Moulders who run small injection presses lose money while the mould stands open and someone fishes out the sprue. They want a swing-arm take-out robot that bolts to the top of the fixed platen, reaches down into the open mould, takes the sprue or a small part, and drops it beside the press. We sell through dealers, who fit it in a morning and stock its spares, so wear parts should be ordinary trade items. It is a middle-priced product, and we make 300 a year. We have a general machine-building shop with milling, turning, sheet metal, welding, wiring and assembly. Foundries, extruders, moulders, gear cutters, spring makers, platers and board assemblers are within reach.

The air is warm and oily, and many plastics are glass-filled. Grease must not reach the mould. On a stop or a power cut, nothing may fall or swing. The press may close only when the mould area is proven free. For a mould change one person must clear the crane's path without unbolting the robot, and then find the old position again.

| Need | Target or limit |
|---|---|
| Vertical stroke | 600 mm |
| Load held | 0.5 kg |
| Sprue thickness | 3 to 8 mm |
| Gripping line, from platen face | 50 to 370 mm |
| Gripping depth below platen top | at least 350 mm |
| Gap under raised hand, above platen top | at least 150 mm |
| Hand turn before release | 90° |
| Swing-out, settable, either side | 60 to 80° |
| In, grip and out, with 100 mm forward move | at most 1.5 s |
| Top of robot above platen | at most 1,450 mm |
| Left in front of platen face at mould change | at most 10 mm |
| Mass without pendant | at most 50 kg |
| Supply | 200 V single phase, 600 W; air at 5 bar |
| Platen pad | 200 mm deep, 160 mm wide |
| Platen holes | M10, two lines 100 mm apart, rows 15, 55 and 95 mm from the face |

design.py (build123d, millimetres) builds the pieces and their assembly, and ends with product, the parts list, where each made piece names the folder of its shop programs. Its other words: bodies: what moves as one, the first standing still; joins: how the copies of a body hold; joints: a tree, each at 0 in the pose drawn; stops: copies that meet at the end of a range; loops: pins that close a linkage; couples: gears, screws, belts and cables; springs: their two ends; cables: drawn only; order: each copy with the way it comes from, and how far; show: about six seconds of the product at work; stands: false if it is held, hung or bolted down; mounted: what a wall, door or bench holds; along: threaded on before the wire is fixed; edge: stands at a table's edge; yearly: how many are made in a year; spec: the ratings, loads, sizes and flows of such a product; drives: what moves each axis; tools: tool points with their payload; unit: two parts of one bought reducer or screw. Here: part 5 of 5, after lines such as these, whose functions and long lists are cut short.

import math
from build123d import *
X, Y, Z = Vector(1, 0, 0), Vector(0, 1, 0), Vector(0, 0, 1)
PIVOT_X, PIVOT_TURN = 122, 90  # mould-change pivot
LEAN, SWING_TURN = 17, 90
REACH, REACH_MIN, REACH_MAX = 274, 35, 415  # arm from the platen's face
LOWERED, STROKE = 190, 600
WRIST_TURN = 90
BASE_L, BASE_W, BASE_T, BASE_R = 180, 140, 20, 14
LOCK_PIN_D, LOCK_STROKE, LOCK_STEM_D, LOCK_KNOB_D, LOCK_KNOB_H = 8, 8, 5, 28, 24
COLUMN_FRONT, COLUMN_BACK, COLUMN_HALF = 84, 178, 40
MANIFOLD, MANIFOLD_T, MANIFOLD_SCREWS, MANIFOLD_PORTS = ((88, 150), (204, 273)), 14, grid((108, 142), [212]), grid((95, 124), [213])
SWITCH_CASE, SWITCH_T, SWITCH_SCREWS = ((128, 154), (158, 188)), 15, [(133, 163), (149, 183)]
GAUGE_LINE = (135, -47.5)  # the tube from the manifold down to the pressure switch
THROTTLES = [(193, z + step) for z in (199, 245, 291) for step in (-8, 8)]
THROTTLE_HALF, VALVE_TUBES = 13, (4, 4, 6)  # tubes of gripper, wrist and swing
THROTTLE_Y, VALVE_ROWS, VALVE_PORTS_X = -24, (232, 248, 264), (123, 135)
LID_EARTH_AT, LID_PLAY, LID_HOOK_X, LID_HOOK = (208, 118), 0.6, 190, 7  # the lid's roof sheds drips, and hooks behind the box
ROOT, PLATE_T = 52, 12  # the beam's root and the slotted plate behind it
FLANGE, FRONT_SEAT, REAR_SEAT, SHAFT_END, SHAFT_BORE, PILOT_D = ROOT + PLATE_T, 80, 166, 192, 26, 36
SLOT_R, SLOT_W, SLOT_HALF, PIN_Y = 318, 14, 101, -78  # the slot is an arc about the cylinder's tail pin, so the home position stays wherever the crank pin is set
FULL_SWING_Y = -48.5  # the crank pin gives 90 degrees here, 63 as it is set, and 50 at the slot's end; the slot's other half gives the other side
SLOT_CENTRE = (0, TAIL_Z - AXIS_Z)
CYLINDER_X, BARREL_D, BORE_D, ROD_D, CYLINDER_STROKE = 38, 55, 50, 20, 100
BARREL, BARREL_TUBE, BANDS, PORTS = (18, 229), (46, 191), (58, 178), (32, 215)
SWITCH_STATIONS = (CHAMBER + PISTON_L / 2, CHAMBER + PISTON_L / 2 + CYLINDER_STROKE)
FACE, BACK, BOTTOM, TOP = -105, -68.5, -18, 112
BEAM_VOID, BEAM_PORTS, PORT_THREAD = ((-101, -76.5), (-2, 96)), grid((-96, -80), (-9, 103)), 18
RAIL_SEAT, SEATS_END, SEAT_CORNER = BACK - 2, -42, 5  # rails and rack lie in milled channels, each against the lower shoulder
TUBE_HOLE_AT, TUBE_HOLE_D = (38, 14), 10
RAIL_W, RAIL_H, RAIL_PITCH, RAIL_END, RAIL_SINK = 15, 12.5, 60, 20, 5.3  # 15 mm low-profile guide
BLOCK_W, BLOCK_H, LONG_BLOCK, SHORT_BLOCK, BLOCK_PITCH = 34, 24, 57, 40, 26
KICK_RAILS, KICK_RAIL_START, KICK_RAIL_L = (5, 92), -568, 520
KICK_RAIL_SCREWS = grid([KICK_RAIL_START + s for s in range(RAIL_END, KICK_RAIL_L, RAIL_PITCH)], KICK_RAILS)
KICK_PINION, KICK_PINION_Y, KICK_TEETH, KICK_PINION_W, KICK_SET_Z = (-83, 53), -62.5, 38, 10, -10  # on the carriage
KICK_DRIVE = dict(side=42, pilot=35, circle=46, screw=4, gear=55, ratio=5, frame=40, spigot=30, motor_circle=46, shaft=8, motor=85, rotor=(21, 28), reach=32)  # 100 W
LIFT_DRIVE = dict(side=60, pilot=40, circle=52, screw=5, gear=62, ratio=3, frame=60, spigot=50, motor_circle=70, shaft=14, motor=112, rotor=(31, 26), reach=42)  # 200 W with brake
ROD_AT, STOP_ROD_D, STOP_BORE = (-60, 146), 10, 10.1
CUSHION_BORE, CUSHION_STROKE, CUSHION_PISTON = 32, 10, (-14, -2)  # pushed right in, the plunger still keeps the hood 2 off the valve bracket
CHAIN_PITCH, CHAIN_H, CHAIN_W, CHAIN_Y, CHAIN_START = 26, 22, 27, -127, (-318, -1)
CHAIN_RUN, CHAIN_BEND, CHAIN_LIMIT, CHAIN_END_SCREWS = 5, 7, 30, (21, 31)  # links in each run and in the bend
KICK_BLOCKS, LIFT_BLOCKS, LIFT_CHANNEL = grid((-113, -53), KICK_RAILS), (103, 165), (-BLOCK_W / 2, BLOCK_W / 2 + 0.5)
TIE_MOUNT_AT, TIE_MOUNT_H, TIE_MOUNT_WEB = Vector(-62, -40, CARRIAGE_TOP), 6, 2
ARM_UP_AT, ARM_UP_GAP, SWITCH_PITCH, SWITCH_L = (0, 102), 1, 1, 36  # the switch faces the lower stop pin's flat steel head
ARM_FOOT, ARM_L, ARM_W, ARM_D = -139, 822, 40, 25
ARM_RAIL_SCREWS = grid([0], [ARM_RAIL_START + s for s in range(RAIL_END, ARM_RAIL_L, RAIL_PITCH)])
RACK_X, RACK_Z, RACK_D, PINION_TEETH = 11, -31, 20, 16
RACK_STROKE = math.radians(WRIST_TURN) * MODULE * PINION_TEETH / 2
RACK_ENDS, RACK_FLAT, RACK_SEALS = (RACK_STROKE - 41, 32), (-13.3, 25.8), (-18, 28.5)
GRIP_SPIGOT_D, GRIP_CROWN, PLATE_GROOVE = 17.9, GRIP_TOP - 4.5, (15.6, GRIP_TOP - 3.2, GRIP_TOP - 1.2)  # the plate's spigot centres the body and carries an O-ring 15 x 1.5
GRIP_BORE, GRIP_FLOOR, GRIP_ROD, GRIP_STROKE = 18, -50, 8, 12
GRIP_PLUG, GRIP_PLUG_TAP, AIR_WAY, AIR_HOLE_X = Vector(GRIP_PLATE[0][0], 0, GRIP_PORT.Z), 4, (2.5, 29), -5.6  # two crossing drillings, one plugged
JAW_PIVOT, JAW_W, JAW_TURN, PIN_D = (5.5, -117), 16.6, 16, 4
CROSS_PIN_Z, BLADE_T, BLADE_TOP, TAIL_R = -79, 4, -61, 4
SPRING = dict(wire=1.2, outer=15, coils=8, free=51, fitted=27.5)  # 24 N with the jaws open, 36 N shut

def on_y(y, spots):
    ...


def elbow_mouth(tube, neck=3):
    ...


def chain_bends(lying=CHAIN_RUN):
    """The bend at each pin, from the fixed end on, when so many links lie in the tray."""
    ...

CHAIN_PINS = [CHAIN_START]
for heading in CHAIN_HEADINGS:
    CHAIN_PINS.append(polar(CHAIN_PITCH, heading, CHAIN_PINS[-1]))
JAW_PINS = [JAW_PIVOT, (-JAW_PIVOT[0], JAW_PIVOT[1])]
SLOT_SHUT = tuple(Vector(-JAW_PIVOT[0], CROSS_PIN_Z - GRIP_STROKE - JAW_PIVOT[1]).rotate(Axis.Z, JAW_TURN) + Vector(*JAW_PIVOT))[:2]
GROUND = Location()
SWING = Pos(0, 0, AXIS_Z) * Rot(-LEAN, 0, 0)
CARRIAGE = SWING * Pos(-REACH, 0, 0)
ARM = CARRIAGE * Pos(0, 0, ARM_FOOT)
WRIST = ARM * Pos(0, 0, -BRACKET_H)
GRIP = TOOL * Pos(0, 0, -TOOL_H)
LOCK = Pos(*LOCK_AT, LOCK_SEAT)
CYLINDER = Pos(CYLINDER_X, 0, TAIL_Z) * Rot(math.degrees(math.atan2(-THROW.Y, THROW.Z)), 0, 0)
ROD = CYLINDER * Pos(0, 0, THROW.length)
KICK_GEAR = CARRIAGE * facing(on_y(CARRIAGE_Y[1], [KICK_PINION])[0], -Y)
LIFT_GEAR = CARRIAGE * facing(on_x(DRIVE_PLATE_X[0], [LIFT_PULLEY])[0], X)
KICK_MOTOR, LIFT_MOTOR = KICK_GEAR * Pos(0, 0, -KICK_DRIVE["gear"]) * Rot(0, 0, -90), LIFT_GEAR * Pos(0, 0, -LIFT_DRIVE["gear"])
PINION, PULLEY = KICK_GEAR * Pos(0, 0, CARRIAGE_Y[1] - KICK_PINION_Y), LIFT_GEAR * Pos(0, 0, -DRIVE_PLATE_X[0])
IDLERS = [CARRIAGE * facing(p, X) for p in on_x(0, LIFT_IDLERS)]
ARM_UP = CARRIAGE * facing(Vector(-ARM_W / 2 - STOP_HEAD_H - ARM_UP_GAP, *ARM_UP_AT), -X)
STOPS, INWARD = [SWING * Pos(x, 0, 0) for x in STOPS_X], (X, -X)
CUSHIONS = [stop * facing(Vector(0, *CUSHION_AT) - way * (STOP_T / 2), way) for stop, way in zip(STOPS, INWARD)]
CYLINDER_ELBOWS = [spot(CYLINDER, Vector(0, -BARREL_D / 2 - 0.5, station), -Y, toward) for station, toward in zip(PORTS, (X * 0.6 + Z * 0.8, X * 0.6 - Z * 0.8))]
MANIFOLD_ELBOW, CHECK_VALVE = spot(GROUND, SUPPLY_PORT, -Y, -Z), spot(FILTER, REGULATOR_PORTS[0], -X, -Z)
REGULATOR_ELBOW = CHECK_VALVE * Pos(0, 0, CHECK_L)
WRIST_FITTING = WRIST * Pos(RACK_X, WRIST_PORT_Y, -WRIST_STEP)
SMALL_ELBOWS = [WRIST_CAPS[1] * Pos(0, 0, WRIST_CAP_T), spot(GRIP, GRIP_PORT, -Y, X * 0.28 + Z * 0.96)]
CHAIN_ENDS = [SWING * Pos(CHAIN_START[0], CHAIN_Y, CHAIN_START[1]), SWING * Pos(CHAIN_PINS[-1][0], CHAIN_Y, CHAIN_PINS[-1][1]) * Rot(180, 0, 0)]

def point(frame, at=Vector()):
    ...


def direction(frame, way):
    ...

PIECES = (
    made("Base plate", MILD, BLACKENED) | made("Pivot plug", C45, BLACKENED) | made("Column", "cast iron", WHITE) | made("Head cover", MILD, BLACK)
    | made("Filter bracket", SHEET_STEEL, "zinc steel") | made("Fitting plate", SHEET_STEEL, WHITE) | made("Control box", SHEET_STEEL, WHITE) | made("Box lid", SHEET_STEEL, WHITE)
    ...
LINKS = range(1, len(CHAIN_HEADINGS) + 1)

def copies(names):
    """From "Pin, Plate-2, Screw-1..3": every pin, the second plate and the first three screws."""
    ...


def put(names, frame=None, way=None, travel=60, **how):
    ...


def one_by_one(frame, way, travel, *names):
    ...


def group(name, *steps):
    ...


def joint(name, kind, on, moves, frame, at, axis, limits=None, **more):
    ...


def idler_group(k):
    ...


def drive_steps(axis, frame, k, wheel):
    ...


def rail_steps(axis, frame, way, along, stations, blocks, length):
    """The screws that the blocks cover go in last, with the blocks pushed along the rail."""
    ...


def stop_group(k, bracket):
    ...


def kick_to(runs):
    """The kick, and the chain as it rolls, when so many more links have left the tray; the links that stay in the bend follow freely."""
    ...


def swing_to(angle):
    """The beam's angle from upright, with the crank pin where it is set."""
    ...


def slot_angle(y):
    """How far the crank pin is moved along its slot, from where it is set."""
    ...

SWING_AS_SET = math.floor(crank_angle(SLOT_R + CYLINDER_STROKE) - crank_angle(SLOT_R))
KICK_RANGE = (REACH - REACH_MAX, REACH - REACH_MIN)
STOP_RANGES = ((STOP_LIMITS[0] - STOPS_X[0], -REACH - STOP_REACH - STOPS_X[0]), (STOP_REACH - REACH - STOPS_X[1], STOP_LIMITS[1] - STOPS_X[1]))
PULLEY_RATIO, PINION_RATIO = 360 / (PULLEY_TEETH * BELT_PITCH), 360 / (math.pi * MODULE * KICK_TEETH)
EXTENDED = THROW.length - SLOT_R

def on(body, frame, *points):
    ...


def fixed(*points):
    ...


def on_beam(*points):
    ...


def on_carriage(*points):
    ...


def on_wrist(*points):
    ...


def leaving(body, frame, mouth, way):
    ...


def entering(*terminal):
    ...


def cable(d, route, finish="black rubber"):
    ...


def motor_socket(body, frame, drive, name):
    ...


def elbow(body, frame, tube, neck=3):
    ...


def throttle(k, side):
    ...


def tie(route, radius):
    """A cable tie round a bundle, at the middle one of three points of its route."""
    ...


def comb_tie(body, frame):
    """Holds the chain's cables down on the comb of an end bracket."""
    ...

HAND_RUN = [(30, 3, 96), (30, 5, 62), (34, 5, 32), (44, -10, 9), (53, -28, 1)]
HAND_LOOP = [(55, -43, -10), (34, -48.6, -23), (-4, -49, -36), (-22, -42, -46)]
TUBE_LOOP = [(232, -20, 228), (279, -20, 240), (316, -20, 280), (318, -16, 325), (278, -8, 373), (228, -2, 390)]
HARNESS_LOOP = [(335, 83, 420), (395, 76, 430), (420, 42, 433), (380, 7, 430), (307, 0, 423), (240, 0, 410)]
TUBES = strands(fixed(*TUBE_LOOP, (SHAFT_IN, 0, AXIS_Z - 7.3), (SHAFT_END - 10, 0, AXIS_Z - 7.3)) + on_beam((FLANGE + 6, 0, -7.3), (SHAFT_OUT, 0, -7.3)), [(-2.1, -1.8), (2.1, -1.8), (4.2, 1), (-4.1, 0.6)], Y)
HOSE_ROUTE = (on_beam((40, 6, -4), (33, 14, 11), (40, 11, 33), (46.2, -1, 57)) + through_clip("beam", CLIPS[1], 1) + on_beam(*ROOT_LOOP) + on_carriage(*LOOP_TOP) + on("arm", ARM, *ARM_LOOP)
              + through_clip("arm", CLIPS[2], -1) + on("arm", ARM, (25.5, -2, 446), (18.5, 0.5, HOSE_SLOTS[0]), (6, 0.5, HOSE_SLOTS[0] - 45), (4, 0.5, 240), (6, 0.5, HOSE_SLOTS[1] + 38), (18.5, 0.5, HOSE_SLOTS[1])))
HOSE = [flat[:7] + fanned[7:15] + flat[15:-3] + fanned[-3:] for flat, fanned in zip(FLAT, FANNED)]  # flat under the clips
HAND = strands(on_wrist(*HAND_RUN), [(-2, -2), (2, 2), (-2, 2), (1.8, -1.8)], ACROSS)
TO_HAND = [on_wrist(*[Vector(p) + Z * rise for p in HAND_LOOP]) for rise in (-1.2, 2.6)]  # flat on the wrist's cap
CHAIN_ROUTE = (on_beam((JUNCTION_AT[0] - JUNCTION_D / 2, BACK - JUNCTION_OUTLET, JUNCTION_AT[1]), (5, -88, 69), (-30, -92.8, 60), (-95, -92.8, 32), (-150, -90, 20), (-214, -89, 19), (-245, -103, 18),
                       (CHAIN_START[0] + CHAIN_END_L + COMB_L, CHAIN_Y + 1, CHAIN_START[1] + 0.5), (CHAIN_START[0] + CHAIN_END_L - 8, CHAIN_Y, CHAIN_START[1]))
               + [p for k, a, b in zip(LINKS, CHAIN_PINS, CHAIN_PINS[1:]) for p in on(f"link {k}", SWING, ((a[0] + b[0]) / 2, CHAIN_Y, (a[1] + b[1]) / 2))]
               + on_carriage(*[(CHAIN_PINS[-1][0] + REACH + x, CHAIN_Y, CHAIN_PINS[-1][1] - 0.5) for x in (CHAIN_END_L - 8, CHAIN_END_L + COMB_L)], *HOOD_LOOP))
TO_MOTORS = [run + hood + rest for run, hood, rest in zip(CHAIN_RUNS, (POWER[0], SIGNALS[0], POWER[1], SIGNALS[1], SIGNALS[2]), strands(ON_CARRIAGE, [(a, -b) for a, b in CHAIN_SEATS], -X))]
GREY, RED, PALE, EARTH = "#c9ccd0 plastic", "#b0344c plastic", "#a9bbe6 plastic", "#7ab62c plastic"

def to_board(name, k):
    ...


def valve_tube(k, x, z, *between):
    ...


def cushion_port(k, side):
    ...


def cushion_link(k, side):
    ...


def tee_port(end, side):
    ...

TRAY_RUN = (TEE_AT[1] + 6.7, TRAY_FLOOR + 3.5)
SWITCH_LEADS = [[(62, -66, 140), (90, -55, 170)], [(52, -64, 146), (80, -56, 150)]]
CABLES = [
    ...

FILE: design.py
    # through the chain
    cable(6, TO_MOTORS[0] + on_carriage((-112, -14, 104), (-139, 10, 76), (-138, 44, 56)) + motor_socket("carriage", KICK_MOTOR, KICK_DRIVE, "power")),
    cable(5, TO_MOTORS[1] + on_carriage((-116, -14, 110), (-148, 14, 74), (-146, 60, 52)) + motor_socket("carriage", KICK_MOTOR, KICK_DRIVE, "encoder")),
    cable(6, TO_MOTORS[2] + on_carriage((-106, 2, 104), (-133, 32, 77), (-152, 61, 71)) + motor_socket("carriage", LIFT_MOTOR, LIFT_DRIVE, "power")),
    cable(5, TO_MOTORS[3] + on_carriage((-112, 2, 112), (-150, 30, 82), (-172, 61, 72)) + motor_socket("carriage", LIFT_MOTOR, LIFT_DRIVE, "encoder")),
    cable(3, TO_MOTORS[4] + on_carriage((-90, -12, 116), (-85, -1, 105)) + entering("carriage", ARM_UP, (0, 0, SWITCH_L), Z)),
    # on the column
    *[cable(3, leaving("barrel", CYLINDER, (0, -BARREL_D / 2 - 4.5, station + 14 * side), Z * side) + fixed(*SWITCH_LEADS[k], (108, -38, z), (110, -10, z + 25), (122, 2, 270 - 8 * k)) + to_board(name, k), GREY)
      for k, name, station, side, z in ((0, "swing in", SWITCH_STATIONS[0], 1, 183), (1, "swing out", SWITCH_STATIONS[1], -1, 177))],
    cable(3, leaving("column", GROUND, (SWITCH_CASE[0][0], -COLUMN_HALF - SWITCH_T / 2, 186), -X) + fixed((116, -40, 188), (118, -12, 210), (128, 4, 270)) + to_board("pressure", 2)),
    *[cable(2.5, leaving("column", GROUND, (143.5, -COLUMN_HALF - 35, z), -Y) + fixed((140 - 3 * k, -85, z + 9), (136 - 3 * k, -80, 284), (134 - 3 * k, -42, 310)) + to_board(name, 3 + k), RED)
      for k, (name, z) in enumerate(zip(("grip valve", "wrist valve", "swing valve"), VALVE_ROWS))],
    # air
    cable(8, leaving(*elbow("column", MANIFOLD_ELBOW, 8)) + fixed((97, -58, 158), (110, -38, 143), (126, -23, 122), (140, -25, 90), (136, -42, 66), (116, -61, 60), (99, -72, 76))
          + entering(*elbow("column", REGULATOR_ELBOW, 8))),
    cable(4, fixed((*GAUGE_LINE, MANIFOLD[1][0] + 4), (*GAUGE_LINE, SWITCH_CASE[1][1] - 4))),
    *[cable(VALVE_TUBES[k // 2], valve_tube(k, VALVE_PORTS_X[k % 2], z, (VALVE_PORTS_X[k % 2] + 10, -16 + 6 * (1 - k % 2), (z + THROTTLES[k][1]) / 2))) for k, z in enumerate(2 * [VALVE_ROWS[0]] + 2 * [VALVE_ROWS[1]] + 2 * [VALVE_ROWS[2]])],
    cable(6, leaving(*throttle(4, 1)) + fixed((246, -28, 260), (272, -28, 208), (262, -22, 160), (218, -16, 133), (172, -12, 128), (138, -10, 146), (118, -36, 160), (100, -55, 136), (72, -55, 101)) + entering(*elbow("barrel", CYLINDER_ELBOWS[0], 6))),
    cable(6, leaving(*throttle(5, 1)) + fixed((252, -28, 268), (279, -28, 208), (268, -20, 156), (220, -10, 127), (170, -4, 124), (130, -4, 150), (113, -36, 170), (90, -70, 176)) + entering(*elbow("barrel", CYLINDER_ELBOWS[1], 6))),
    cable(4, leaving(*throttle(2, 1)) + TUBES[0][1:] + HOSE[0] + HAND[0] + on_wrist((57, -44, 11), (45, -46, 26), (23, -39, 22)) + entering("arm", WRIST_FITTING, (0, 0, 13.5), Z)),
    cable(4, leaving(*throttle(3, 1)) + TUBES[1][1:] + HOSE[1] + HAND[1][:2] + on_wrist((42, 20, 20), (48, 36, -12), (40, 43, -29)) + entering(*elbow("arm", SMALL_ELBOWS[0], 4))),
    cable(4, leaving(*throttle(0, 1)) + fixed((250, -22, 204)) + TUBES[2][1:] + HOSE[2] + HAND[2] + TO_HAND[0] + entering(*elbow("hand", SMALL_ELBOWS[1], 4))),

    cable(4, leaving(*throttle(1, 1)) + fixed((248, -20, 216)) + TUBES[3][1:] + on_beam((42, -10, -5), (38, -34, 6), *on_y(BACK + 4, [TUBE_HOLE_AT]), *on_y(BEAM_VOID[0][1], [TUBE_HOLE_AT]), (22, -89, 11), (-60, -89, 6), (-200, -87, 7),
                                                                                        (-225, -95, 9), (-231, -108, 8), (-222, -121, 0), (-198, -124, -6)) + entering(*tee_port(-1, -1))),
    cable(6, leaving(*cushion_port(0, -1)) + on("front stop", SWING, (-533, -127, 137)) + on_beam((-568, -121, 112), (-587, -115, 74), (-585, -111, 36), (-560, -110, 7), (-526, -110, -7), (-505, *TRAY_RUN), (-485, *TRAY_RUN), (-400, *TRAY_RUN), (-260, *TRAY_RUN))
          + entering(*tee_port(-1, 1)), PALE),
    cable(6, leaving(*cushion_port(1, 1)) + on("rear stop", SWING, (-11, -129, 137)) + on_beam((33, -126, 112), (55, -122, 70), (48, -118, 33), (17, -114, 4), (-25, -111, -6.5), (-56, *TRAY_RUN), (-100, *TRAY_RUN)) + entering(*tee_port(1, 1)), PALE),
    *[cable(3, cushion_link(k, side)) for k, side in ((0, 1), (1, -1))],
    # cable ties
    comb_tie("beam", CHAIN_ENDS[0]),
    comb_tie("carriage", CHAIN_ENDS[1]),
    tie(CHAIN_ROUTE[-2:] + on_carriage((16, -152, 153)), 8.4),
    tie(on_carriage(*[TIE_MOUNT_AT + Vector(x, 0, TIE_MOUNT_H + 6.2) for x in (-2, -1, 0)]), 7.2),
    *[tie(HOSE_ROUTE[k - 1:k + 2], 7.2) for k in (8, 9, 10, 11, 13, 14)],
    tie(on_wrist(*HAND_RUN[-2:], HAND_LOOP[0]), 5.5),
    *[cable(2, on("hand", GRIP, (x, -25.5, -10), (x, -31, -12), (x, -30, -18), (x + tail / 2, -28, -22), (x + tail, -27, low)), "white plastic") for x, tail, low in ((-12, -34, -26), (22, 14, -36))],
    *[tie(fixed(*TUBE_LOOP[k - 1:k + 2]), 7.2) for k in (3, 4)],
    *[tie(fixed(*HARNESS_LOOP[k - 1:k + 2]), 9.4) for k in (3, 4)],
    tie(fixed((265, -21, 158), (244, -16, 140), (219, -13, 130)), 8),
    tie(fixed((57, -65, 143), (85, -55.5, 160), (108, -38, 180)), 10),
]

product = {
    "name": "Swing take-out robot for injection moulding machines",
    "yearly": 300,
    "pieces": PIECES,
    "bodies": {
        "base": copies("Base plate"),
        "column": copies("Column, Pivot plug, Plug dowel, Pivot stop pin, Lever washer, Ratchet lever, Pivot lock, Head cover, Head cover screw, Filter bracket, Filter bracket screw, Air regulator, Filter bowl, Air inlet, "
                         "Valve manifold, Solenoid valve, Grip valve, Manifold screw, Silencer, Pressure switch, Pressure switch screw, Fitting plate, Fitting plate screw, Speed controller, Small speed controller, "
                         "Panel nut, Manifold elbow, Check valve, Regulator elbow, Regulator nut, Grommet, Earth stud, Earth nut, Earth washer-1..4, Earth screw-1, Unit nut, Lid nut, Socket nut, "
                         "Control box, Box screw, Servo drive, Power supply, Contactor, Unit screw, Mains inlet, Panel socket, Press socket, Socket screw, Cable gland, Gland nut, Box lid, Standoff, Control board, "
                         "Board screw, Lid screw, Swing bearing outer, Bearing spacer, Bearing cap, Bearing cap screw, Tail pin"),
        "lock pin": copies("Pivot lock pin"),
        "barrel": copies("Swing cylinder barrel, Switch band, Cylinder switch, Cylinder elbow"),
        "piston rod": copies("Swing cylinder rod, Rod nut, Rod end, Crank bearing outer"),
        "beam": copies("Beam, Swing shaft, Swing bearing inner, Inner spacer, Lock nut, Flange dowel, Slotted plate, Flange screw, Shaft grommet, Cable clip-2, Clip screw-2, Earth washer-5, Earth screw-2, "
                       "Root screw, Beam dowel, End plate, End plate screw, Middle screw, Kick rail, Kick rail screw, Kick rack, Kick rack screw, Junction socket, Junction plug, Junction screw, Window guard, "
                       "Chain tray, Tray screw, Grease catcher, Catcher screw, Marker, Marker screw, Stop rod, Stop rod screw, Stop collar, Collar screw, Chain fixed end, Lower chain screw, Tube tee, Tee screw, Tee nut"),
        "crank pin": copies("Crank pin, Crank washer, Crank nut, Crank bearing inner, Crank end washer, Crank screw"),
        "front stop": copies("Stop block-1, Stop clamp screw-1, Air cushion-1, Front valve bracket, Cushion valve-1, Cushion valve screw-1..2"),
        "rear stop": copies("Stop block-2, Stop clamp screw-2, Air cushion-2, Rear valve bracket, Cushion valve-2, Cushion valve screw-3..4"),
        "front plunger": ["Cushion plunger-1"],
        "rear plunger": ["Cushion plunger-2"],
        "kick rotor": copies("Kick motor rotor, Kick gearbox input, Hub screw-1"),
        "kick pinion": copies("Kick pinion, Key screw-1, Kick gearbox output"),
        "vertical rotor": copies("Vertical motor rotor, Vertical gearbox input, Hub screw-2"),
        "vertical pulley": copies("Pulley, Key screw-2, Vertical gearbox output"),
        **{f"idler {k}": copies(f"Idler-{k}, Idler bearing outer-{2 * k - 1}..{2 * k}") for k in (1, 2)},
        **{f"link {k}": [f"Chain link-{k}"] for k in LINKS},
        "carriage": copies("Carriage plate, Kick block, Kick block screw, Kick gearbox, Kick gearbox screw, Kick motor, Kick motor screw, Tie mount, Tie mount screw, Pointer, Pointer screw, "
                           "Drive plate, Drive plate screw, Drive plate dowel, Buffer, Switch plate, Switch plate screw, Arm-up switch, Switch nut, Vertical block, Vertical block screw, "
                           "Striker, Striker screw, Hood, Hood guard, Hood screw, Cable clip-1, Clip screw-1, Clip nut, Chain moving end, Upper chain screw, Vertical gearbox, Vertical gearbox screw, Vertical motor, "
                           "Vertical motor screw, Idler bearing inner, Idler axle, Long spacer, Vertical belt loop, Pulley guard, Guard screw"),
        "arm": copies("Arm, Vertical rail, Vertical rail screw, Arm stop pin, Stop pin washer, Stop pin screw, Cable clip-3, Clip screw-3, Belt seat, Belt tensioner, Jack screw, Vertical belt, Belt cap, Belt cap screw, "
                      "Wrist bracket, Foot screw, Small foot screw, Wrist body, Wrist screw, Cap seal, Wrist cap, Wrist cap screw, Port plug, Straight fitting, Small elbow-1, "
                      "Upper wrist bearing outer, Lower wrist bearing outer, Bearing retainer, Retainer screw"),
        "rack": copies("Rack piston, Rack seal"),
        "hand": copies("Pinion shaft, Upper wrist bearing inner, Lower wrist bearing inner, Tool block, Tool block screw, Tool lock screw, Gripper plate, Passage plug, Gripper plate screw, Plate seal, Gripper body, Gripper body screw, "
                       "Gripper spring, Gripper cheek, Cheek screw, Jaw pin, Grip switch, Grip switch screw, Small elbow-2"),
        "gripper piston": copies("Gripper piston, Gripper seal, Piston magnet, Cross pin"),
        "jaw 1": ["Jaw-1"],
        "jaw 2": ["Jaw-2"],
    },
    "joins": [
        ["Plug dowel-1", "Pivot plug-1", "press"], ["Pivot stop pin-1", "Column-1", "press"], ["Flange dowel-1", "Swing shaft-1", "press"], ["Cross pin-1", "Gripper piston-1", "press"],
        *[[band, "Swing cylinder barrel-1", "clamp"] for band in copies("Switch band")], ["Upper wrist bearing outer-1", "Wrist body-1", "glue"], ["Piston magnet-1", "Gripper piston-1", "glue"],
        ["Kick gearbox input-1", "Kick motor rotor-1", "clamp"], ["Vertical gearbox input-1", "Vertical motor rotor-1", "clamp"],
        ["Upper wrist bearing inner-1", "Pinion shaft-1", "press"], ["Lower wrist bearing inner-1", "Pinion shaft-1", "press"],
        *[[standoff, "Box lid-1", "press"] for standoff in copies("Standoff, Earth stud-3")],
        *[[nut, "Control box-1", "press"] for nut in copies("Unit nut, Lid nut, Socket nut, Earth stud-1..2")], ["Tee nut-1", "Chain tray-1", "press"], ["Clip nut-1", "Hood-1", "press"],
        *[[dowel, "Beam-1", "press"] for dowel in copies("Beam dowel")], *[[dowel, "Drive plate-1", "press"] for dowel in copies("Drive plate dowel")],
        ["Swing bearing inner-1", "Swing shaft-1", "press"], ["Shaft grommet-1", "Swing shaft-1", "press"],
        *[[ring, "Rod end-1", "press"] for ring in copies("Crank bearing outer")],
        *[[f"Idler bearing outer-{n}", f"Idler-{(n + 1) // 2}", "press"] for n in range(1, 5)],
        *[[pin, cheek, "press"] for pin in copies("Jaw pin") for cheek in copies("Gripper cheek")],
    ],
    "joints": [
        joint("pivot", "hinge", "base", "column", GROUND, Vector(PIVOT_X, 0, BASE_T), Z, (0, PIVOT_TURN), after={"pivot lock": LOCK_STROKE}, holds_by=["Pivot lock pin-1", "Base plate-1"]),
        # The lock pin holds the pivot against the drives, and the ratchet lever clamps out its play. A quarter turn of the pulled knob keeps the pin up while the column is turned.
        joint("pivot lock", "slide", "column", "lock pin", LOCK, Vector(), Z, (0, LOCK_STROKE), holds_by=["Pivot lock pin-1", "Pivot lock-1"]),
        # With the crank pin in the slot's other half the beam swings as far to the other side; the range names one side only
        joint("swing", "hinge", "column", "beam", SWING, X * (FRONT_SEAT + REAR_SEAT) / 2, -X, (-LEAN, SWING_TURN - LEAN), after={"swing setting": slot_angle(FULL_SWING_Y)}),
        joint("swing setting", "hinge", "beam", "crank pin", SWING, Vector(ROOT + PLATE_T / 2, *SLOT_CENTRE), -X, (slot_angle(-SLOT_HALF), slot_angle(SLOT_HALF)),
              after={"swing": -LEAN}, holds_by=["Crank pin-1", "Slotted plate-1"]),
        joint("cylinder tilt", "hinge", "column", "barrel", CYLINDER, Vector(), X),
        joint("cylinder stroke", "slide", "barrel", "piston rod", CYLINDER, Z * BARREL[1], Z, (-EXTENDED, CYLINDER_STROKE - EXTENDED)),
        *[joint(name, "slide", "beam", name, stop, Vector(0, *ROD_AT), X, limits, holds_by=[f"Stop clamp screw-{k}", "Stop rod-1"]) for k, name, stop, limits in zip((1, 2), ("front stop", "rear stop"), STOPS, STOP_RANGES)],
        *[joint(f"{end} plunger", "slide", f"{end} stop", f"{end} plunger", cushion, Vector(), -Z, (0, CUSHION_STROKE), holds_by="load") for end, cushion in zip(("front", "rear"), CUSHIONS)],
        joint("kick", "slide", "beam", "carriage", CARRIAGE, Vector(KICK_PINION[0], RAIL_SEAT + RAIL_H / 2, sum(KICK_RAILS) / 2), X, KICK_RANGE, after={"front stop": STOP_RANGES[0][0], "rear stop": STOP_RANGES[1][1]}),
        joint("kick pinion", "hinge", "carriage", "kick pinion", PINION, Vector(), -Z),
        joint("kick rotor", "hinge", "carriage", "kick rotor", KICK_MOTOR, Vector(), -Z),
        *[joint(f"chain {k}", "hinge", f"link {k - 1}" if k > 1 else "beam", f"link {k}", SWING, Vector(x, CHAIN_Y, z), Y, (-CHAIN_LIMIT - bend if k > 1 else 0, CHAIN_LIMIT - bend), limp=True)
          for k, (x, z), bend in zip(LINKS, CHAIN_PINS, chain_bends())],
        joint("vertical", "slide", "carriage", "arm", CARRIAGE, Vector(0, -ARM_D / 2 - RAIL_H / 2, sum(LIFT_BLOCKS) / 2), -Z, (-LOWERED, STROKE - LOWERED)),
        joint("vertical pulley", "hinge", "carriage", "vertical pulley", PULLEY, Vector(), -Z),
        joint("vertical rotor", "hinge", "carriage", "vertical rotor", LIFT_MOTOR, Vector(), -Z),
        joint("lower idler", "hinge", "carriage", "idler 1", IDLERS[0], Vector(), Z),
        joint("upper idler", "hinge", "carriage", "idler 2", IDLERS[1], Vector(), Z),
        joint("wrist", "hinge", "arm", "hand", WRIST, Z * RACK_Z, -Z, (0, WRIST_TURN)),
        joint("wrist piston", "slide", "arm", "rack", WRIST, Vector(RACK_X, 0, RACK_Z), -Y, (0, RACK_STROKE)),
        joint("grip", "slide", "hand", "gripper piston", GRIP, Z * GRIP_FLOOR, -Z, (0, GRIP_STROKE)),
        *[joint(f"jaw {k}", "hinge", "hand", f"jaw {k}", GRIP, Vector(x, 0, z), way, (0, JAW_TURN)) for k, (x, z), way in zip((1, 2), JAW_PINS, (Y, -Y))],
    ],
    "stops": [
        {"joint": "pivot", "at": 0, "between": ["Pivot stop pin-1", "Base plate-1"]},
        {"joint": "pivot", "at": PIVOT_TURN, "between": ["Pivot stop pin-1", "Base plate-1"]},
        {"joint": "front stop", "at": STOP_RANGES[0][0], "between": ["Stop block-1", "Stop collar-1"]},
        {"joint": "rear stop", "at": STOP_RANGES[1][1], "between": ["Stop block-2", "Slotted plate-1"]},
    ],
    "loops": [
        {"between": ["piston rod", "crank pin"], "at": point(ROD), "axis": [1, 0, 0]},
        {"between": [f"link {LINKS[-1]}", "carriage"], "at": point(SWING, Vector(CHAIN_PINS[-1][0], CHAIN_Y, CHAIN_PINS[-1][1])), "axis": direction(SWING, Y)},
        *[{"between": [f"jaw {k}", "gripper piston"], "type": "slot", "at": point(side, Vector(0, 5, CROSS_PIN_Z)), "axis": direction(GRIP, Y),
           "along": direction(side, Vector(SLOT_SHUT[0], 0, SLOT_SHUT[1] - CROSS_PIN_Z).normalized())} for k, side in ((1, GRIP), (2, GRIP * Rot(0, 0, 180)))],
    ],
    "couples": [
        {"follows": "kick pinion", "drive": "kick", "ratio": PINION_RATIO, "between": ["Kick pinion-1", "Kick rack-1"]},
        {"follows": "kick rotor", "drive": "kick pinion", "ratio": KICK_DRIVE["ratio"], "between": ["Kick gearbox input-1", "Kick gearbox output-1"], "unit": True},
        {"follows": "vertical pulley", "drive": "vertical", "ratio": PULLEY_RATIO, "between": ["Pulley-1", "Vertical belt-1"], "belt": "Vertical belt loop-1"},
        {"follows": "vertical rotor", "drive": "vertical pulley", "ratio": LIFT_DRIVE["ratio"], "between": ["Vertical gearbox input-1", "Vertical gearbox output-1"], "unit": True},
        {"follows": "lower idler", "drive": "vertical", "between": ["Idler-1", "Vertical belt-1"], "friction": True},
        {"follows": "upper idler", "drive": "vertical", "between": ["Idler-2", "Vertical belt-1"], "friction": True},
        {"follows": "wrist", "drive": "wrist piston", "ratio": WRIST_TURN / RACK_STROKE, "between": ["Pinion shaft-1", "Rack piston-1"]},
    ],
    "springs": [{"copy": "Gripper spring-1", "from": ["hand", point(GRIP, Z * GRIP_FLOOR)], "to": ["gripper piston", point(GRIP, Z * (GRIP_FLOOR + SPRING["fitted"]))]}],
    "drives": [
        {"joint": "swing", "by": ["Swing cylinder barrel-1", "Swing cylinder rod-1"], "rated": 37, "peak": 70, "speed": 130},  # set for 90 degrees: 980 N out and 825 N back, on a crank of 45 to 71 mm
        {"joint": "kick", "by": ["Kick motor-1", "Kick motor rotor-1"], "rated": 75, "peak": 225, "speed": 1190},
        {"joint": "vertical", "by": ["Vertical motor-1", "Vertical motor rotor-1"], "rated": 90, "peak": 270, "speed": 2000, "brake": True},
        {"joint": "wrist piston", "by": ["Wrist body-1", "Rack piston-1"], "rated": 140, "peak": 155, "speed": 42},  # 1.1 N m and 300 degrees a second at the wrist
        {"joint": "grip", "by": ["Gripper body-1", "Gripper piston-1"], "rated": 84, "peak": 96, "speed": 120},  # 127 N less spring and seal; 31 to 45 N at each jaw on a 6 mm sprue
    ],
    "tools": [{"on": "Jaw-1", "at": point(GRIP, Vector(8.5, 0, -143)), "payload_kg": 0.5}],
    # Mains, 200 V 3 A: inlet with fuse, switch and filter -> contactor -> both servo drives, and inlet -> 24 V supply (5 and 4 mm cords, 0.75 mm2).
    # Earth: inlet -> a stud of its own in the box; a second stud -> lid, column, and through the shaft to the slotted plate. Each motor cable has an earth core, which also bonds the carriage.
    # 24 V 1.5 A: supply -> control board, which makes its own 5 V and switches the contactor's coil and the six valve coils (0.5 W each).
    # Kick drive -> kick motor (6 mm, 3 A peak) and encoder (5 mm); vertical drive -> vertical motor with its brake (6 mm, 5 A peak) and encoder (5 mm); all four unplug at the beam's root, and run on in the chain.
    # The board commands both drives over RS-485, and reads their ready contacts. Both encoders are absolute, so neither axis needs a home switch.
    # Brake: the vertical drive's own brake output pulls in a relay, so the brake sets within 20 ms of a trip or a stop, whatever the controller does.
    # Inputs on the board (3 mm leads): arm-up and grip switches through the swing shaft; swing-in, swing-out and pressure switches through the column.
    # Stop circuit: two channels of opposite polarity run through the pendant's stop button, the press's stop and its gate, each to a force-guided relay that the controller reads back.
    # Their contacts in series feed the contactor, the drives' enable, the brake, all valve coils and the permits; the pendant's button has two more contacts that stop the press.
    # Without current the swing's and the wrist's valves shut all their ports, so both axes stop where they are; the gripper's is detented and keeps its last position.
    # Press: mould open and ejector forward come in; mould area free, enable closing and enable ejector go out on dry contacts. The first passes two force-guided relays in series, which the controller reads back every cycle; their coils are fed only through the arm-up or the swing-out switch.
    # Air, 5 bar: regulator -> check valve -> manifold (8 mm) -> speed controllers -> swing cylinder (5/3 valve, 6 mm), and through the shaft to the wrist (5/3) and the gripper (detented 3/2, both 4 mm).
    # The manifold's two take-offs keep the cushions and the pressure switch under pressure (4 mm). The servo ends each kick by itself; the cushions, set just beyond it, catch an overrun before the mould does.
    # The leads to the board and the lid's earth are 150 mm longer than drawn, so that the lid can be lifted off and unplugged
    "cables": CABLES,
    "order": [
        put("Base plate"),
        group("plug", put("Pivot plug"), put("Plug dowel", GROUND, Z, 20)),
        put("@plug", GROUND, -Z, 50),
        group("column", put("Column"), put("Pivot stop pin", GROUND, -Z, 25), put("Pivot lock, Pivot lock pin", GROUND, Z, 40), *one_by_one(GROUND, Y, 15, "Earth washer-4", "Earth screw-1")),
        put("@column", GROUND, Z, 30),
        put("Lever washer", path=[[0, 0, 15], [90, 0, 0]]),
        put("Ratchet lever", path=[[0, 0, 51], [100, 0, 0]]),
        *one_by_one(GROUND, X, 130, "Swing bearing outer-1, Swing bearing inner-1", "Inner spacer"),
        group("shaft", put("Swing shaft"), put("Flange dowel", GROUND, -X, 20)), put("@shaft", GROUND, -X, 145),  # a sleeve on the inner spacer takes the press's force
        put("Bearing spacer", GROUND, X, 130), *one_by_one(GROUND, X, 45, "Swing bearing outer-2, Swing bearing inner-2", "Lock nut", "Bearing cap", "Bearing cap screw"),
        *one_by_one(GROUND, Z, 20, "Head cover", "Head cover screw"),
        group("beam", put("Beam"), *rail_steps("Kick", SWING, Y, X, [x for x, _ in KICK_RAIL_SCREWS], [x - REACH for x, _ in KICK_BLOCKS], LONG_BLOCK),
              *one_by_one(SWING, Y, 40, "Kick rack, Junction socket", "Kick rack screw, Junction screw"), put("Window guard", in_place="opened"),
              *one_by_one(SWING, X, 40, "Beam dowel", "Slotted plate", "Root screw"), put("Stop rod", SWING, Z, 30), put("Stop rod screw-2", SWING, X, 30),
              stop_group(2, "Rear valve bracket"), put("@stop 2", SWING, -X, 640), stop_group(1, "Front valve bracket"), put("@stop 1", SWING, -X, 160),
              put("Stop collar", SWING, -X, 90), put("Collar screw", SWING, Y, 15),
              *one_by_one(SWING, -X, 40, "End plate", "End plate screw, Stop rod screw-1, Middle screw"),
              group("catcher", put("Grease catcher"), put("Marker-1", SWING, -X, 140), put("Marker-2", SWING, X, 100), put("Marker screw", SWING, Y, 15)),
              *one_by_one(SWING, -Z, 30, "@catcher", "Catcher screw"), group("tray", put("Chain tray"), put("Tee nut", SWING, -Z, 10)), *one_by_one(SWING, -Y, 50, "@tray", "Tray screw"), *one_by_one(SWING, Z, 20, "Tube tee", "Tee screw")),
        *one_by_one(SWING, -X, 40, "@beam", "Flange screw"), put("Junction plug", SWING, Y, 15), *one_by_one(SWING, -X, 20, "Shaft grommet, Cable clip-2, Earth washer-5", "Clip screw-2, Earth screw-2"),
        put("Crank pin", GROUND, -X, 40), *one_by_one(GROUND, X, 20, "Crank washer", "Crank nut"),
        group("cylinder", put("Swing cylinder barrel, Swing cylinder rod"), put("Switch band", in_place="opened"), put("Cylinder switch, Cylinder elbow", CYLINDER, -Y, 20), *one_by_one(CYLINDER, Z, 40, "Rod nut", "Rod end"),
              *one_by_one(GROUND, -X, 30, "Crank bearing outer-2, Crank bearing inner-2", "Crank bearing outer-1, Crank bearing inner-1")),
        *one_by_one(GROUND, -X, 45, "@cylinder", "Tail pin, Crank end washer", "Crank screw"),
        group("arm", put("Arm"), *rail_steps("Vertical", ARM, -Y, Z, [z + ARM_FOOT for _, z in ARM_RAIL_SCREWS], LIFT_BLOCKS, SHORT_BLOCK),
              put("Arm stop pin", ARM, -X, 50), *one_by_one(ARM, X, 15, "Cable clip-3, Stop pin washer", "Clip screw-3, Stop pin screw"),
              group("carriage", put("Carriage plate"), *drive_steps("Kick", KICK_GEAR, 1, "Kick pinion"), *one_by_one(ARM, Z, 15, "Tie mount", "Tie mount screw")),
              put("@carriage", ARM, -Y, 160), put("Vertical block screw", ARM, -Y, 30),
              group("drive plate", put("Drive plate"), put("Drive plate dowel", ARM, -Y, 20), put("Buffer-1", ARM, -Z, 15), put("Buffer-2", ARM, Z, 15)),
              put("@drive plate", ARM, Y, 60), put("Drive plate screw", ARM, -Y, 30)),
        *one_by_one(ARM, Y, 50, "@arm", "Kick block screw", "Pointer", "Pointer screw"),
        group("switch", put("Switch plate"), *one_by_one(ARM, -X, 45, "Arm-up switch", "Switch nut-1"), put("Switch nut-2", ARM, X, 10)), *one_by_one(ARM, -X, 20, "@switch", "Switch plate screw"),
        group("hood", put("Hood"), put("Clip nut", ARM, Y, 10), put("Hood guard", in_place="opened")),
        *one_by_one(ARM, -Y, 70, "Striker", "Striker screw", "@hood", "Cable clip-1", "Clip screw-1"), put("Hood screw-1..3", ARM, -X, 20), put("Hood screw-4..5", ARM, X, 20),
        put("Chain fixed end", SWING, Z, 20), *[put(link, in_place="opened") for link in copies("Chain link, Chain moving end")], put("Lower chain screw", SWING, -Z, 15), put("Upper chain screw", SWING, Z, 15),
        *drive_steps("Vertical", LIFT_GEAR, 2, "Pulley"),
        put("Long spacer", ARM, X, 50), idler_group(1), idler_group(2), *one_by_one(ARM, X, 50, "@idler 1", "@idler 2", "Idler axle"),
        group("gripper", put("Gripper body"), put("Gripper spring", ARM, Z, 50), group("piston", put("Gripper piston"), put("Gripper seal", in_place="opened"), put("Piston magnet", ARM, Z, 10)),
              put("@piston", ARM, Z, 100), put("Cross pin", ARM, Y, 25), put("Jaw-1", ARM, Y, 30), put("Jaw-2", ARM, -Y, 30), *one_by_one(ARM, -Y, 20, "Gripper cheek-1", "Cheek screw-1..2"),
              *one_by_one(ARM, Y, 30, "Gripper cheek-2", "Cheek screw-3..4, Jaw pin, Grip switch", "Grip switch screw"),
              group("plate", put("Gripper plate"), put("Plate seal", in_place="opened")), *one_by_one(ARM, Z, 25, "@plate", "Gripper body screw"), put("Passage plug", ARM, -X, 10), put("Small elbow-2", ARM, -Y, 15)),
        group("wrist", put("Wrist body"), put("Upper wrist bearing inner, Upper wrist bearing outer", ARM, -Z, 40), group("rack", put("Rack piston"), put("Rack seal-1", in_place="opened")), put("@rack", ARM, -Y, 80),
              put("Rack seal-2", in_place="opened"),  # the piston is pushed 6 mm on, until its rear groove stands out, so that neither seal crosses the pinion's window
              group("pinion", put("Pinion shaft"), put("Lower wrist bearing inner, Lower wrist bearing outer", ARM, -Z, 40)),
              *one_by_one(ARM, -Z, 50, "@pinion", "Bearing retainer", "Retainer screw", "Tool block"),
              *one_by_one(ARM, -Y, 25, "Cap seal-1", "Wrist cap-1", "Wrist cap screw-1..4, Port plug, Tool block screw"), put("Tool lock screw", ARM, -X, 35),
              *one_by_one(ARM, Y, 25, "Cap seal-2", "Wrist cap-2", "Wrist cap screw-5..8", "Small elbow-1"),
              *one_by_one(ARM, Z, 25, "Straight fitting", "Wrist bracket", "Wrist screw"), *one_by_one(ARM, -Z, 25, "@gripper", "Gripper plate screw")),
        put("@wrist", ARM, -Z, 30), put("Foot screw, Small foot screw", ARM, -Y, 20),
        put("Belt seat, Belt tensioner", ARM, Y, 30), put("Vertical belt, Vertical belt loop", in_place="threaded"), *one_by_one(ARM, Y, 25, "Belt cap", "Belt cap screw"), put("Jack screw", ARM, Z, 20),
        *one_by_one(ARM, Y, 100, "Pulley guard", "Guard screw"),
        group("regulator", put("Air regulator, Filter bowl"), put("Air inlet", GROUND, X, 20), *one_by_one(GROUND, -X, 20, "Check valve", "Regulator elbow"), put("Regulator nut", GROUND, Z, 45)),
        group("throttles", put("Fitting plate"), put("Speed controller, Small speed controller", GROUND, Y, 25), put("Panel nut", GROUND, -Y, 20)),
        *one_by_one(GROUND, -Y, 60, "Valve manifold, Solenoid valve, Grip valve", "Pressure switch, Filter bracket", "Manifold screw, Pressure switch screw, Filter bracket screw", "Silencer, Manifold elbow"),
        put("@throttles", GROUND, X, 60), put("Fitting plate screw", GROUND, -Y, 20), put("@regulator", GROUND, -Y, 60),
        group("box", put("Control box"), put("Unit nut", GROUND, -Y, 10), put("Lid nut-1..2", GROUND, X, 10), put("Lid nut-3..4", GROUND, -X, 10), put("Socket nut", GROUND, Z, 10),
              put("Grommet", GROUND, Y, 15), put("Earth stud-1..2", GROUND, -Z, 15), *one_by_one(GROUND, Z, 15, "Earth washer-1..2", "Earth nut-1..2"),
              put("Cable gland", GROUND, X, 15), put("Gland nut", GROUND, -X, 15)),
        *one_by_one(GROUND, Y, 90, "@box", "Box screw", "Servo drive, Power supply, Contactor", "Unit screw"),
        put("Mains inlet, Panel socket, Press socket", GROUND, -Z, 70), put("Socket screw", GROUND, -Z, 15),
        group("lid", put("Box lid"), put("Standoff, Earth stud-3", GROUND, Y, 15), *one_by_one(GROUND, -Y, 30, "Control board, Earth washer-3", "Board screw, Earth nut-3")),
        put("@lid", path=[[0, 0, LID_HOOK + 2], [0, 100, 0]]), put("Lid screw-1..2", GROUND, -X, 15), put("Lid screw-3..4", GROUND, X, 15),
    ],
    "show": [
        {"move": swing_to(0) | {"vertical": -LOWERED}, "seconds": 0.6},
        {"move": {"vertical": STROKE - LOWERED - 100}, "seconds": 0.7},
        *[{"move": kick_to(runs), "seconds": 0.15, "steady": True} for runs in (1, 2)],
        {"move": {"grip": GRIP_STROKE}, "seconds": 0.2},
        *[{"move": kick_to(runs), "seconds": 0.15, "steady": True} for runs in (1, 0, -1, -2)],
        {"move": {"vertical": -LOWERED}, "seconds": 0.6},
        {"move": swing_to(SWING_AS_SET) | {"wrist piston": RACK_STROKE}, "seconds": 0.9},
        {"move": {"vertical": STROKE - LOWERED}, "seconds": 0.7},
        {"move": {"grip": 0}, "seconds": 0.2},
        {"move": {"vertical": 0}, "seconds": 0.5},
        {"move": swing_to(LEAN) | {"wrist piston": 0}, "seconds": 0.8},
        *[{"move": kick_to(runs), "seconds": 0.15, "steady": True} for runs in (-1, 0)],
    ],
    "stands": False,
    "mounted": ["Base plate-1"],
    "edge": [-1, 0, 0],
    "spec": {
        "grams": 44000, "volts": 200, "watts": 600,
        "flows": [
            {"of": "air", "bar": 5, "bore": 2, "in": point(WRIST_FITTING, Z * 11), "out": point(WRIST, Vector(RACK_X, RACK_ENDS[0] - 4, RACK_Z))},
            {"of": "air", "bar": 5, "bore": 1.5, "in": point(SMALL_ELBOWS[1], elbow_mouth(4) - X * 2), "out": point(GRIP, Vector(AIR_HOLE_X, 0, GRIP_CROWN - 0.35))},
        ],
    },
}
